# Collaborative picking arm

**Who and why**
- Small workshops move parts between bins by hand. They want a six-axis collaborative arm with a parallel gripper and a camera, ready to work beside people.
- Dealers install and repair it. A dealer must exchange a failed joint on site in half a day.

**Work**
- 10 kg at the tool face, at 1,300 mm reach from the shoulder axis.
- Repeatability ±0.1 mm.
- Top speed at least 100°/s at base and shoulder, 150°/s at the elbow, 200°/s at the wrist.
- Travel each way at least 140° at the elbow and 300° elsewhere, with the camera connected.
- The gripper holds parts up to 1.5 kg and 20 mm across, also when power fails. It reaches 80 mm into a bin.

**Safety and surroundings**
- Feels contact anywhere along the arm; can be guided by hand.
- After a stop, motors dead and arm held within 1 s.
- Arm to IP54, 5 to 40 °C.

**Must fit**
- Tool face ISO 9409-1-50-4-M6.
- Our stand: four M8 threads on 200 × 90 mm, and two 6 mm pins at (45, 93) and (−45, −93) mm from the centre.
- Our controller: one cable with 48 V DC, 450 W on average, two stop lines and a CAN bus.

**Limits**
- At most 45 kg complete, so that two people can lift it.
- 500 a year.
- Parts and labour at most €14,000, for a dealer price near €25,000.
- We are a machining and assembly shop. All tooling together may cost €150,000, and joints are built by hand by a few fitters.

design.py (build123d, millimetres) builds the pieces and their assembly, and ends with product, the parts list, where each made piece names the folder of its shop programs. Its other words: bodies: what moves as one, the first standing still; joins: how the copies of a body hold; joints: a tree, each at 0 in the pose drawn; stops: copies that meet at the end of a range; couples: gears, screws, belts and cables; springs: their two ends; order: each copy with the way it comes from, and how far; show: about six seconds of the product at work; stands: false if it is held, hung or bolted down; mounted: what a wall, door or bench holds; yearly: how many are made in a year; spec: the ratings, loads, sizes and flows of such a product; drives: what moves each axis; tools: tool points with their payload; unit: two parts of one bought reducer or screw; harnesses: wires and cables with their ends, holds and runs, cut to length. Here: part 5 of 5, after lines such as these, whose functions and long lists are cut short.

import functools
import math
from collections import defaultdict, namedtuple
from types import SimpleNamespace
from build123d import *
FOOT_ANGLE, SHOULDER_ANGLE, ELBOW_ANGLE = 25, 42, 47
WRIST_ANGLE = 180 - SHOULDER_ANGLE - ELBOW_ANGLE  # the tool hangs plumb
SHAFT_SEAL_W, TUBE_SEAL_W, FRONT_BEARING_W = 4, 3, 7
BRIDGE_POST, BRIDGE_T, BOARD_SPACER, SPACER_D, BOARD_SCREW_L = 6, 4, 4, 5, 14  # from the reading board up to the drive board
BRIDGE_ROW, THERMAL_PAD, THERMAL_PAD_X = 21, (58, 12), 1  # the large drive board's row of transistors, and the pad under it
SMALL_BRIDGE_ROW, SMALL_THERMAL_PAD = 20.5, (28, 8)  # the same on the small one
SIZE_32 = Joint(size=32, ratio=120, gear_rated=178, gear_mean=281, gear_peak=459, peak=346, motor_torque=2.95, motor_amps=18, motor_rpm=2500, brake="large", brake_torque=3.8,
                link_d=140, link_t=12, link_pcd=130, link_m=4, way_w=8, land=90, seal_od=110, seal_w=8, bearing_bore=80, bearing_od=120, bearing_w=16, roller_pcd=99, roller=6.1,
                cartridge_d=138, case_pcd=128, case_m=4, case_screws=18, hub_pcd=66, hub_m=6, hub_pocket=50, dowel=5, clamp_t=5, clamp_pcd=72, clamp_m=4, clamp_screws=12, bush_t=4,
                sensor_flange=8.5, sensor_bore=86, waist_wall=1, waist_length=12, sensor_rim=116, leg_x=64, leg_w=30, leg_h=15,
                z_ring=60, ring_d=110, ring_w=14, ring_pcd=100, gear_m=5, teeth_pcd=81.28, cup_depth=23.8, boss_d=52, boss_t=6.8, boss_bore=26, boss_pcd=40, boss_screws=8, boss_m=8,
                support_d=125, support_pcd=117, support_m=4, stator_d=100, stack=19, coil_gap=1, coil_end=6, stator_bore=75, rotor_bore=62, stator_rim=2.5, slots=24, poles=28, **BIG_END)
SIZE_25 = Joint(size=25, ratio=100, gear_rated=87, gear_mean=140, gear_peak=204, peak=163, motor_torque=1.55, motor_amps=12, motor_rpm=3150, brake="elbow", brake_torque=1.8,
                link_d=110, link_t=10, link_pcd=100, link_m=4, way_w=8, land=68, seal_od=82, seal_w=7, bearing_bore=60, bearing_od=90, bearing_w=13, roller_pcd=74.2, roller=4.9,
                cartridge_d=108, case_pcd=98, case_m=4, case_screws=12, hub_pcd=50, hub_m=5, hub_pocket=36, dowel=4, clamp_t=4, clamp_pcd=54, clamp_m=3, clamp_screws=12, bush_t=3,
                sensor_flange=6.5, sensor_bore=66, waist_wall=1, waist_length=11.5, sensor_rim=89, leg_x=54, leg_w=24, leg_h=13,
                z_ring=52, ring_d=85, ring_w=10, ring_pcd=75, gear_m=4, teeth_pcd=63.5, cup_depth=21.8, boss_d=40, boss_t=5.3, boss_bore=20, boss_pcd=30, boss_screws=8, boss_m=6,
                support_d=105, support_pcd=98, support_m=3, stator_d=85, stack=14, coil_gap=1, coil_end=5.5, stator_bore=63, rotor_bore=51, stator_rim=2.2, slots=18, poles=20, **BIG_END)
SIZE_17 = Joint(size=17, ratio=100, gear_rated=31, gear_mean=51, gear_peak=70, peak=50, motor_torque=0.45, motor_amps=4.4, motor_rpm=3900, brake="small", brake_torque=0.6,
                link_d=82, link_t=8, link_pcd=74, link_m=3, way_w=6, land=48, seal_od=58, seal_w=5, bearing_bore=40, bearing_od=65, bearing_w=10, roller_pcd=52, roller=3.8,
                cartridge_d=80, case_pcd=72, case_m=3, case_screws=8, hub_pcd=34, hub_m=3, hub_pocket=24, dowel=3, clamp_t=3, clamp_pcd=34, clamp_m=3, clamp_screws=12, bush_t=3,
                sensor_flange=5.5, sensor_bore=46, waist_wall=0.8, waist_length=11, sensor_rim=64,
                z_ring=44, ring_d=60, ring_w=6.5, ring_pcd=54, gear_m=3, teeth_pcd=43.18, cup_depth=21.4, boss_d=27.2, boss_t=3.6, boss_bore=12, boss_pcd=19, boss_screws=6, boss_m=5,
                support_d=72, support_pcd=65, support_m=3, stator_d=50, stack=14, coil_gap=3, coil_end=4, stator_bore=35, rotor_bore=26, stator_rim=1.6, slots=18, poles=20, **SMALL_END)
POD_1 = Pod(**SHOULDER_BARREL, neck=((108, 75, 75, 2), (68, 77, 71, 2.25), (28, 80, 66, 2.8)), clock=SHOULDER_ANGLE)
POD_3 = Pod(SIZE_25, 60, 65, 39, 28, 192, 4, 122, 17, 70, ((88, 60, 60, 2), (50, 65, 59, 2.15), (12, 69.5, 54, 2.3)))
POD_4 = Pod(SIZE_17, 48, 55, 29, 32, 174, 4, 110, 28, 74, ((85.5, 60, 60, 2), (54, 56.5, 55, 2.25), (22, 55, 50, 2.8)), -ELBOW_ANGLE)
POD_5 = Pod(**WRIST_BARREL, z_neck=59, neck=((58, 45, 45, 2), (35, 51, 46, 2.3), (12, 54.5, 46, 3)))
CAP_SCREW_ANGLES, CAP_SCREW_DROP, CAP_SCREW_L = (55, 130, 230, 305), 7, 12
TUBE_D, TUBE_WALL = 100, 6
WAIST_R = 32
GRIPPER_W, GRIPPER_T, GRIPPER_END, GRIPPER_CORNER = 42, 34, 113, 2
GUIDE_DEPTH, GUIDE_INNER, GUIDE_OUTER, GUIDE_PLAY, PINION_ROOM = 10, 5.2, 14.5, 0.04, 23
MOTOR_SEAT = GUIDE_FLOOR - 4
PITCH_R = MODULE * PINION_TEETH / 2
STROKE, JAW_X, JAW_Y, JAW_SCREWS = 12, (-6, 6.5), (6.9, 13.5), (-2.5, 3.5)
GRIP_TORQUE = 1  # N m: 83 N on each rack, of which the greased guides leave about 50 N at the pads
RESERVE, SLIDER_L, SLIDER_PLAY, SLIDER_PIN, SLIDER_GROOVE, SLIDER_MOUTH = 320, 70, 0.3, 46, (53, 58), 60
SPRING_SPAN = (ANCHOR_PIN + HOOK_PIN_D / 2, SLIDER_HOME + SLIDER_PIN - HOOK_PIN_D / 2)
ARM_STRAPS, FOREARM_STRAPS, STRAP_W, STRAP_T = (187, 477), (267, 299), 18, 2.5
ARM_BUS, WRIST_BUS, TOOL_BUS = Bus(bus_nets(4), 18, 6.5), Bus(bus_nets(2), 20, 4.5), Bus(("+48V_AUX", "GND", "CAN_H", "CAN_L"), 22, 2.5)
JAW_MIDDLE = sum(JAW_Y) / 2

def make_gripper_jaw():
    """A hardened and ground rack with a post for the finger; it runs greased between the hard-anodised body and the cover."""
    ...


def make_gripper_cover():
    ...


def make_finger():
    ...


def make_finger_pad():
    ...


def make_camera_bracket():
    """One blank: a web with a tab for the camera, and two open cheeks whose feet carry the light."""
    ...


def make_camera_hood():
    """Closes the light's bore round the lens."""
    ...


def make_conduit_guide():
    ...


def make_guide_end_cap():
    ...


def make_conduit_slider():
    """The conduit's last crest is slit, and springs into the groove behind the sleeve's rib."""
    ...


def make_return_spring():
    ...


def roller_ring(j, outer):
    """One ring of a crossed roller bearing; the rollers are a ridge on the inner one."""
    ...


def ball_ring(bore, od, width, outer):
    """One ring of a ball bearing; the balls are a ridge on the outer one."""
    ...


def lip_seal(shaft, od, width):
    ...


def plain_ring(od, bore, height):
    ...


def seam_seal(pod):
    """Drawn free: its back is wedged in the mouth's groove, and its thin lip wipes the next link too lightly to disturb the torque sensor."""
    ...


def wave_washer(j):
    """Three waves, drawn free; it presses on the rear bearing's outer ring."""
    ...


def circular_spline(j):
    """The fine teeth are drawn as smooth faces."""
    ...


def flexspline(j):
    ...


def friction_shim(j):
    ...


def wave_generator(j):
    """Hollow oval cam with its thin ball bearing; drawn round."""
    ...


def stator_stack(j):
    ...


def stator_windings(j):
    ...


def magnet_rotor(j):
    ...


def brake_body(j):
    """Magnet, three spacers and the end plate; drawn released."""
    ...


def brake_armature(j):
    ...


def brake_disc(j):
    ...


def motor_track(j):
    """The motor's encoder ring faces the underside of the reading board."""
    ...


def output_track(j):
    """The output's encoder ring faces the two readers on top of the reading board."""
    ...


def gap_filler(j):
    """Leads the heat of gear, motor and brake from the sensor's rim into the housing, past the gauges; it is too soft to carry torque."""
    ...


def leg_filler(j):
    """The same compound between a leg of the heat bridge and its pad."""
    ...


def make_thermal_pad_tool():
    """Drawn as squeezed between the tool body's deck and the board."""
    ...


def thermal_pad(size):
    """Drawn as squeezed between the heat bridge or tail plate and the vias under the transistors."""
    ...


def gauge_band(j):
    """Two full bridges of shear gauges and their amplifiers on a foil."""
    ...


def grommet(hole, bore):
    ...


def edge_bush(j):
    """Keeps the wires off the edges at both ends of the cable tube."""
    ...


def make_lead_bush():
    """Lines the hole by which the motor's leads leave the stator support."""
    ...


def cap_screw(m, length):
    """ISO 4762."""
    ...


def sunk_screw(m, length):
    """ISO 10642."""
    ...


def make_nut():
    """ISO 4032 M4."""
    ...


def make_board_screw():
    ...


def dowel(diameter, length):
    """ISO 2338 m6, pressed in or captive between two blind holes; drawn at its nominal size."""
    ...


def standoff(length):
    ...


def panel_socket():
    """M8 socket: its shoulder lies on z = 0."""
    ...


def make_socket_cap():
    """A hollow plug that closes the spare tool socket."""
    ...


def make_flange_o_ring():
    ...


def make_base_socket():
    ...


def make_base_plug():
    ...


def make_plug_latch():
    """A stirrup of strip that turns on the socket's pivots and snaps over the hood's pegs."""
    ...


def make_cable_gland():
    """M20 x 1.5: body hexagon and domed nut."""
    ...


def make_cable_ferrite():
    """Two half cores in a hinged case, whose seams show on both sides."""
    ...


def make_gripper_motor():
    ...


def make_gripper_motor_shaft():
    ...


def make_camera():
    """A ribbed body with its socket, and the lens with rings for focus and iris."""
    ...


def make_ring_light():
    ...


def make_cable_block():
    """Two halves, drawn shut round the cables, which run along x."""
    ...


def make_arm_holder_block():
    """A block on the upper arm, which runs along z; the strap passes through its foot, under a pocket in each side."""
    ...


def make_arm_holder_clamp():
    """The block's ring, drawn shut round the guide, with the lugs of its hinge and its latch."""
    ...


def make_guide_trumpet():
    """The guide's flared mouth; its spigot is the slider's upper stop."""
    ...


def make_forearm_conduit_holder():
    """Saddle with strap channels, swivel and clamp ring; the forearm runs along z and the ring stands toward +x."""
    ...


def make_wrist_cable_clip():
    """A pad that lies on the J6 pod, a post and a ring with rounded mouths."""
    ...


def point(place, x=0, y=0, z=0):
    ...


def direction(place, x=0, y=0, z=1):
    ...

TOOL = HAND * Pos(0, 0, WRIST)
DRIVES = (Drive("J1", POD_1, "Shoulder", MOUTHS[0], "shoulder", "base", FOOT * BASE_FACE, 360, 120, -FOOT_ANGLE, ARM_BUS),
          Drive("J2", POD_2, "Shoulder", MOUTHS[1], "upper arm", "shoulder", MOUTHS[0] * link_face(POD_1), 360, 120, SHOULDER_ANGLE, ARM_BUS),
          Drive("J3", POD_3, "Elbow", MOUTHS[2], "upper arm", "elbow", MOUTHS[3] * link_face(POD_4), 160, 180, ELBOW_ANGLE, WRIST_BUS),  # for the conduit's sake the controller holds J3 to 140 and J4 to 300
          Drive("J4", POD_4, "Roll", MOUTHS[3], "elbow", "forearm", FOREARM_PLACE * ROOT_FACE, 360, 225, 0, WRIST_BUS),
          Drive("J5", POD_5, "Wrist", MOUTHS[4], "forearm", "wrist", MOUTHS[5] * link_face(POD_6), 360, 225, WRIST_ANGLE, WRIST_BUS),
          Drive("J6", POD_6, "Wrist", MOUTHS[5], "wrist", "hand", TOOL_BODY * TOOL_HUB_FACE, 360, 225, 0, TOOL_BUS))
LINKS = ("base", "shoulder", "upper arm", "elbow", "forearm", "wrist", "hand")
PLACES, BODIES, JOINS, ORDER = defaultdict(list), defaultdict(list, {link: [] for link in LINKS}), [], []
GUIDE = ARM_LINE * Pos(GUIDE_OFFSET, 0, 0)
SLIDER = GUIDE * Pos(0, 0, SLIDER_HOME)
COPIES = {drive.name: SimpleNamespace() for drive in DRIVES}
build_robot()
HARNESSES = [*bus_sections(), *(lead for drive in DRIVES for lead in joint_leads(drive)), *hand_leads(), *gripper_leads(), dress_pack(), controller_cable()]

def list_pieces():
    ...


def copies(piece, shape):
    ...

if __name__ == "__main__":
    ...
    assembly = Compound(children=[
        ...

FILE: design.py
        *copies("Gripper jaw", make_gripper_jaw()),  # Gripper jaw
        *copies("Gripper cover", make_gripper_cover()),  # Gripper cover
        *copies("Finger", make_finger()),  # Finger
        *copies("Finger pad", make_finger_pad()),  # Finger pad
        *copies("Camera bracket", make_camera_bracket()),  # Camera bracket
        *copies("Camera hood", make_camera_hood()),  # Camera hood
        *copies("Conduit guide", make_conduit_guide()),  # Conduit guide
        *copies("Guide end cap", make_guide_end_cap()),  # Guide end cap
        *copies("Conduit slider", make_conduit_slider()),  # Conduit slider
        *copies("Return spring", make_return_spring()),  # Return spring
        *copies("Output seal 32", lip_seal(SIZE_32.land, SIZE_32.seal_od, SIZE_32.seal_w)),  # Output seal 32
        *copies("Roller bearing outer ring 32", roller_ring(SIZE_32, True)),  # Roller bearing outer ring 32
        *copies("Roller bearing inner ring 32", roller_ring(SIZE_32, False)),  # Roller bearing inner ring 32
        *copies("Gauge bridge 32", gauge_band(SIZE_32)),  # Gauge bridge 32
        *copies("Gap filler 32", gap_filler(SIZE_32)),  # Gap filler 32
        *copies("Friction shim 32", friction_shim(SIZE_32)),  # Friction shim 32
        *copies("Flexspline 32", flexspline(SIZE_32)),  # Flexspline 32
        *copies("Circular spline 32", circular_spline(SIZE_32)),  # Circular spline 32
        *copies("Wave generator 32", wave_generator(SIZE_32)),  # Wave generator 32
        *copies("Motor stator 100", stator_stack(SIZE_32)),  # Motor stator 100
        *copies("Motor windings 100", stator_windings(SIZE_32)),  # Motor windings 100
        *copies("Motor rotor 100", magnet_rotor(SIZE_32)),  # Motor rotor 100
        *copies("Output seal 25", lip_seal(SIZE_25.land, SIZE_25.seal_od, SIZE_25.seal_w)),  # Output seal 25
        *copies("Roller bearing outer ring 25", roller_ring(SIZE_25, True)),  # Roller bearing outer ring 25
        *copies("Roller bearing inner ring 25", roller_ring(SIZE_25, False)),  # Roller bearing inner ring 25
        *copies("Gauge bridge 25", gauge_band(SIZE_25)),  # Gauge bridge 25
        *copies("Gap filler 25", gap_filler(SIZE_25)),  # Gap filler 25
        *copies("Friction shim 25", friction_shim(SIZE_25)),  # Friction shim 25
        *copies("Flexspline 25", flexspline(SIZE_25)),  # Flexspline 25
        *copies("Circular spline 25", circular_spline(SIZE_25)),  # Circular spline 25
        *copies("Wave generator 25", wave_generator(SIZE_25)),  # Wave generator 25
        *copies("Motor stator 85", stator_stack(SIZE_25)),  # Motor stator 85
        *copies("Motor windings 85", stator_windings(SIZE_25)),  # Motor windings 85
        *copies("Motor rotor 85", magnet_rotor(SIZE_25)),  # Motor rotor 85
        *copies("Output seal 17", lip_seal(SIZE_17.land, SIZE_17.seal_od, SIZE_17.seal_w)),  # Output seal 17
        *copies("Roller bearing outer ring 17", roller_ring(SIZE_17, True)),  # Roller bearing outer ring 17
        *copies("Roller bearing inner ring 17", roller_ring(SIZE_17, False)),  # Roller bearing inner ring 17
        *copies("Gauge bridge 17", gauge_band(SIZE_17)),  # Gauge bridge 17
        *copies("Gap filler 17", gap_filler(SIZE_17)),  # Gap filler 17
        *copies("Friction shim 17", friction_shim(SIZE_17)),  # Friction shim 17
        *copies("Flexspline 17", flexspline(SIZE_17)),  # Flexspline 17
        *copies("Circular spline 17", circular_spline(SIZE_17)),  # Circular spline 17
        *copies("Wave generator 17", wave_generator(SIZE_17)),  # Wave generator 17
        *copies("Motor stator 50", stator_stack(SIZE_17)),  # Motor stator 50
        *copies("Motor windings 50", stator_windings(SIZE_17)),  # Motor windings 50
        *copies("Motor rotor 50", magnet_rotor(SIZE_17)),  # Motor rotor 50
        *copies("Shaft seal large", lip_seal(SIZE_32.sleeve_d, SIZE_32.shaft_seal_od, SHAFT_SEAL_W)),  # Shaft seal large
        *copies("Tube seal large", lip_seal(SIZE_32.tube_d, SIZE_32.tube_seal_od, TUBE_SEAL_W)),  # Tube seal large
        *copies("Wave washer large", wave_washer(SIZE_32)),  # Wave washer large
        *copies("Brake body large", brake_body(SIZE_32)),  # Brake body large
        *copies("Brake armature large", brake_armature(SIZE_32)),  # Brake armature large
        *copies("Brake disc large", brake_disc(SIZE_32)),  # Brake disc large
        *copies("Brake body elbow", brake_body(SIZE_25)),  # Brake body elbow
        *copies("Brake armature elbow", brake_armature(SIZE_25)),  # Brake armature elbow
        *copies("Brake disc elbow", brake_disc(SIZE_25)),  # Brake disc elbow
        *copies("Motor encoder ring large", motor_track(SIZE_32)),  # Motor encoder ring large
        *copies("Output encoder ring large", output_track(SIZE_32)),  # Output encoder ring large
        *copies("Edge bush large", edge_bush(SIZE_32)),  # Edge bush large
        *copies("Grommet large", grommet(SIZE_32.board_hole, ARM_BUS.bundle)),  # Grommet large
        *copies("Grommet elbow", grommet(SIZE_25.board_hole, WRIST_BUS.bundle)),  # Grommet elbow
        *copies("Front bearing outer ring large", ball_ring(SIZE_32.journal, SIZE_32.front_bearing_od, FRONT_BEARING_W, True)),  # Front bearing outer ring large
        *copies("Rear bearing outer ring large", ball_ring(*SIZE_32.rear_bearing, True)),  # Rear bearing outer ring large
        *copies("Front bearing inner ring large", ball_ring(SIZE_32.journal, SIZE_32.front_bearing_od, FRONT_BEARING_W, False)),  # Front bearing inner ring large
        *copies("Rear bearing inner ring large", ball_ring(*SIZE_32.rear_bearing, False)),  # Rear bearing inner ring large
        *copies("Shaft seal small", lip_seal(SIZE_17.sleeve_d, SIZE_17.shaft_seal_od, SHAFT_SEAL_W)),  # Shaft seal small
        *copies("Tube seal small", lip_seal(SIZE_17.tube_d, SIZE_17.tube_seal_od, TUBE_SEAL_W)),  # Tube seal small
        *copies("Wave washer small", wave_washer(SIZE_17)),  # Wave washer small
        *copies("Brake body small", brake_body(SIZE_17)),  # Brake body small
        *copies("Brake armature small", brake_armature(SIZE_17)),  # Brake armature small
        *copies("Brake disc small", brake_disc(SIZE_17)),  # Brake disc small
        *copies("Motor encoder ring small", motor_track(SIZE_17)),  # Motor encoder ring small
        *copies("Output encoder ring small", output_track(SIZE_17)),  # Output encoder ring small

        *copies("Edge bush small", edge_bush(SIZE_17)),  # Edge bush small
        *copies("Grommet small", grommet(SIZE_17.board_hole, WRIST_BUS.bundle)),  # Grommet small
        *copies("Grommet tool", grommet(SIZE_17.board_hole, TOOL_BUS.bundle)),  # Grommet tool
        *copies("Front bearing outer ring small", ball_ring(SIZE_17.journal, SIZE_17.front_bearing_od, FRONT_BEARING_W, True)),  # Front bearing outer ring small
        *copies("Rear bearing outer ring small", ball_ring(*SIZE_17.rear_bearing, True)),  # Rear bearing outer ring small
        *copies("Front bearing inner ring small", ball_ring(SIZE_17.journal, SIZE_17.front_bearing_od, FRONT_BEARING_W, False)),  # Front bearing inner ring small
        *copies("Rear bearing inner ring small", ball_ring(*SIZE_17.rear_bearing, False)),  # Rear bearing inner ring small
        *copies("Tail bearing outer ring large", ball_ring(*SIZE_32.tail_bearing, True)),  # Tail bearing outer ring large
        *copies("Tail bearing inner ring large", ball_ring(*SIZE_32.tail_bearing, False)),  # Tail bearing inner ring large
        *copies("Tail bearing outer ring small", ball_ring(*SIZE_17.tail_bearing, True)),  # Tail bearing outer ring small
        *copies("Tail bearing inner ring small", ball_ring(*SIZE_17.tail_bearing, False)),  # Tail bearing inner ring small
        *copies("Leg filler 32", leg_filler(SIZE_32)),  # Leg filler 32
        *copies("Leg filler 25", leg_filler(SIZE_25)),  # Leg filler 25
        *copies("Thermal pad", thermal_pad(THERMAL_PAD)),  # Thermal pad
        *copies("Thermal pad small", thermal_pad(SMALL_THERMAL_PAD)),  # Thermal pad small
        *copies("Thermal pad tool", make_thermal_pad_tool()),  # Thermal pad tool
        *copies("Board spacer", plain_ring(SPACER_D, 3.2, BOARD_SPACER)),  # Board spacer
        *copies("Seam seal 150", seam_seal(POD_1)),  # Seam seal 150
        *copies("Seam seal 120", seam_seal(POD_3)),  # Seam seal 120
        *copies("Seam seal 96", seam_seal(POD_4)),  # Seam seal 96
        *copies("Seam seal 92", seam_seal(POD_5)),  # Seam seal 92
        *copies("Lead bush", make_lead_bush()),  # Lead bush
        *copies("Socket cap", make_socket_cap()),  # Socket cap
        *copies("Flange O-ring", make_flange_o_ring()),  # Flange O-ring
        *copies("Cover screw", sunk_screw(2.5, CAP_SCREW_L)),  # Cover screw
        *copies("Board screw", make_board_screw()),  # Board screw
        *copies("M8 socket", panel_socket()),  # M8 socket
        *copies("Base socket", make_base_socket()),  # Base socket
        *copies("Base plug", make_base_plug()),  # Base plug
        *copies("Plug latch", make_plug_latch()),  # Plug latch
        *copies("Cable gland", make_cable_gland()),  # Cable gland
        *copies("Cable ferrite", make_cable_ferrite()),  # Cable ferrite
        *copies("Gripper motor", make_gripper_motor()),  # Gripper motor
        *copies("Gripper motor shaft", make_gripper_motor_shaft()),  # Gripper motor shaft
        *copies("Cable block", make_cable_block()),  # Cable block
        *copies("Camera", make_camera()),  # Camera
        *copies("Ring light", make_ring_light()),  # Ring light
        *copies("Arm holder block", make_arm_holder_block()),  # Arm holder block
        *copies("Arm holder clamp", make_arm_holder_clamp()),  # Arm holder clamp
        *copies("Forearm conduit holder", make_forearm_conduit_holder()),  # Forearm conduit holder
        *copies("Wrist cable clip", make_wrist_cable_clip()),  # Wrist cable clip
        *copies("Arm strap", plain_ring(TUBE_D + 2 * STRAP_T, TUBE_D, STRAP_W)),  # Arm strap
        *copies("Forearm strap", plain_ring(2 * (WAIST_R + 0.4 + STRAP_T), 2 * WAIST_R - 0.3, STRAP_W)),  # Forearm strap
        *copies("Guide trumpet", make_guide_trumpet()),  # Guide trumpet
        *copies("Cap screw M2x8", cap_screw(2, 8)),  # Cap screw M2x8
        *copies("Cap screw M3x10", cap_screw(3, 10)),  # Cap screw M3x10
        *copies("Cap screw M3x12", cap_screw(3, 12)),  # Cap screw M3x12
        *copies("Cap screw M3x14", cap_screw(3, 14)),  # Cap screw M3x14
        *copies("Cap screw M3x16", cap_screw(3, 16)),  # Cap screw M3x16
        *copies("Cap screw M3x20", cap_screw(3, 20)),  # Cap screw M3x20
        *copies("Cap screw M3x25", cap_screw(3, 25)),  # Cap screw M3x25
        *copies("Cap screw M3x30", cap_screw(3, 30)),  # Cap screw M3x30
        *copies("Cap screw M3x6", cap_screw(3, 6)),  # Cap screw M3x6
        *copies("Cap screw M3x8", cap_screw(3, 8)),  # Cap screw M3x8
        *copies("Cap screw M4x10", cap_screw(4, 10)),  # Cap screw M4x10
        *copies("Cap screw M4x12", cap_screw(4, 12)),  # Cap screw M4x12
        *copies("Cap screw M4x16", cap_screw(4, 16)),  # Cap screw M4x16
        *copies("Cap screw M4x20", cap_screw(4, 20)),  # Cap screw M4x20
        *copies("Cap screw M4x30", cap_screw(4, 30)),  # Cap screw M4x30
        *copies("Cap screw M4x35", cap_screw(4, 35)),  # Cap screw M4x35
        *copies("Cap screw M4x8", cap_screw(4, 8)),  # Cap screw M4x8
        *copies("Cap screw M5x12", cap_screw(5, 12)),  # Cap screw M5x12
        *copies("Cap screw M5x16", cap_screw(5, 16)),  # Cap screw M5x16
        *copies("Cap screw M5x25", cap_screw(5, 25)),  # Cap screw M5x25
        *copies("Cap screw M6x16", cap_screw(6, 16)),  # Cap screw M6x16
        *copies("Cap screw M6x20", cap_screw(6, 20)),  # Cap screw M6x20
        *copies("Cap screw M8x20", cap_screw(8, 20)),  # Cap screw M8x20
        *copies("Cap screw M8x25", cap_screw(8, 25)),  # Cap screw M8x25
        *copies("Nut M4", make_nut()),  # Nut M4
        *copies("Dowel 3x6", dowel(3, 6)),  # Dowel 3x6
        *copies("Dowel 4x40", dowel(4, 40)),  # Dowel 4x40
        *copies("Dowel 4x8", dowel(4, 8)),  # Dowel 4x8
        *copies("Dowel 5x10", dowel(5, 10)),  # Dowel 5x10
        *copies("Dowel 6x14", dowel(6, 14)),  # Dowel 6x14
        *copies("Standoff M3x20", standoff(20)),  # Standoff M3x20
        *copies("Standoff M3x25", standoff(25)),  # Standoff M3x25
        *copies("Standoff M3x6", standoff(6)),  # Standoff M3x6
        *copies("Sunk screw M2.5x10", sunk_screw(2.5, 10)),  # Sunk screw M2.5x10
        *copies("Sunk screw M2.5x8", sunk_screw(2.5, 8)),  # Sunk screw M2.5x8
        *copies("Sunk screw M2x6", sunk_screw(2, 6)),  # Sunk screw M2x6
        *copies("Sunk screw M3x12", sunk_screw(3, 12)),  # Sunk screw M3x12
        *copies("Sunk screw M3x8", sunk_screw(3, 8)),  # Sunk screw M3x8
        *copies("Sunk screw M4x12", sunk_screw(4, 12)),  # Sunk screw M4x12
        *copies("Sunk screw M5x12", sunk_screw(5, 12)),  # Sunk screw M5x12
    ])

GRIP_TURN = round(math.degrees(STROKE / PITCH_R), 2)
# J3 and J4 reach their ends only as the conduit draws its slider out. Fully folded, the hand clears shoulder, base and plug only with the arm upright and the wrist straight.
UPRIGHT = {"J1": 90, "J2": -SHOULDER_ANGLE, "J5": -WRIST_ANGLE, "J6": -90}
DRAWS_ON_RESERVE = {"J3": {"after": {"reserve": RESERVE} | UPRIGHT}, "J4": {"after": {"reserve": RESERVE}}}
product = {
    "name": "Six-axis collaborative arm with gripper and camera",
    "yearly": 500,
    "pieces": list_pieces(),
    "bodies": dict(BODIES),
    "joins": JOINS,
    "joints": [
        *[{"name": d.name, "type": "hinge", "on": on, "moves": moves, "at": point(d.mouth, z=d.pod.joint.z_bearing + d.pod.joint.bearing_w / 2), "axis": direction(d.mouth),
           "range": [-d.travel - d.angle, d.travel - d.angle]} | DRAWS_ON_RESERVE.get(d.name, {}) for d, on, moves in zip(DRIVES, LINKS, LINKS[1:])],
        *[{"name": f"{d.name} rotor", "type": "hinge", "on": d.link, "moves": f"{d.name} rotor", "at": point(d.mouth, z=d.pod.joint.z_support), "axis": direction(d.mouth)} for d in DRIVES],
        {"name": "grip", "type": "hinge", "on": "hand", "moves": "pinion", "at": point(TOOL, z=MOTOR_SEAT), "axis": direction(TOOL, z=-1), "range": [0, GRIP_TURN]},
        *[{"name": jaw, "type": "slide", "on": "hand", "moves": jaw, "at": point(TOOL, 0, side * JAW_MIDDLE, GRIPPER_END - GUIDE_DEPTH / 2), "axis": direction(TOOL, side, 0, 0),
           "range": [0, STROKE]} for jaw, side in (("jaw a", 1), ("jaw b", -1))],
        {"name": "reserve", "type": "slide", "on": "upper arm", "moves": "slider", "at": point(SLIDER, z=SLIDER_L / 2), "axis": direction(SLIDER), "range": [0, RESERVE]}],  # the conduit pulls it
    "stops": [*[stop for k, jaw in ((1, "jaw a"), (2, "jaw b")) for stop in ({"joint": jaw, "at": 0, "between": [f"Finger pad-{k}", f"Finger pad-{3 - k}"]},
                                                                          {"joint": jaw, "at": STROKE, "between": [f"Gripper jaw-{k}", "Gripper cover-1"]})],
              {"joint": "reserve", "at": 0, "between": ["Conduit slider-1", "Guide end cap-1"]}, {"joint": "reserve", "at": RESERVE, "between": ["Conduit slider-1", "Guide trumpet-1"]}],
    "springs": [{"copy": "Return spring-1", "from": ["upper arm", point(GUIDE, z=SPRING_SPAN[0])], "to": ["slider", point(GUIDE, z=SPRING_SPAN[1])]}],
    "couples": [
        *[{"follows": f"{d.name} rotor", "drive": d.name, "ratio": d.pod.joint.ratio * (-1 if d.link == on else 1), "between": [COPIES[d.name].cam, COPIES[d.name].flexspline], "unit": True}
          for d, on in zip(DRIVES, LINKS)],
        *[{"follows": jaw, "drive": "grip", "ratio": math.radians(PITCH_R), "between": [f"Gripper jaw-{k}", "Gripper pinion-1"]} for k, jaw in ((1, "jaw a"), (2, "jaw b"))]],
    "drives": [  # rated: the lesser of what the motor gives without end and the gear's limit of mean load
        *[{"joint": d.name, "by": [COPIES[d.name].stator, COPIES[d.name].rotor], "rated": d.pod.joint.rated, "peak": d.pod.joint.peak, "speed": d.speed, "brake": True} for d in DRIVES],
        {"joint": "grip", "by": ["Gripper motor-1", "Gripper motor shaft-1"], "rated": GRIP_TORQUE, "peak": 1.2 * GRIP_TORQUE, "speed": 540, "brake": True}],
    "tools": [{"on": "Tool flange-1", "at": point(TOOL), "payload_kg": 10}],
    "harnesses": HARNESSES,
    "order": ORDER,
    "show": [
        {"move": {"J2": 8, "J3": 2, "J5": -10, "grip": GRIP_TURN}, "seconds": 1},
        {"move": {"grip": 0}, "seconds": 0.4},
        {"move": {"J1": 20, "J2": -35, "J3": 30, "J4": 35, "J5": 20, "J6": 40, "reserve": 40}, "seconds": 1.3},
        {"move": {"J1": 50, "J2": 8, "J3": 2, "J4": 0, "J5": -10, "J6": 60, "reserve": 0}, "seconds": 1.3},
        {"move": {"grip": GRIP_TURN}, "seconds": 0.4},
        {"move": {"J1": 0, "J2": 0, "J3": 0, "J4": 0, "J5": 0, "J6": 0, "grip": 0}, "seconds": 1.6}],
    "spec": {"grams": 38000, "volts": 48, "watts": 450, "ip": 54,  # the arm's 34 kg, and 4 kg of plate, conduit, gripper and camera
             "mates": [["Tool flange-1", "PCD 50"]]},  # IP54 is the arm's; the gripper's open guideways are for dry rooms
    "stands": False,
    "mounted": ["Mounting plate-1"],
}
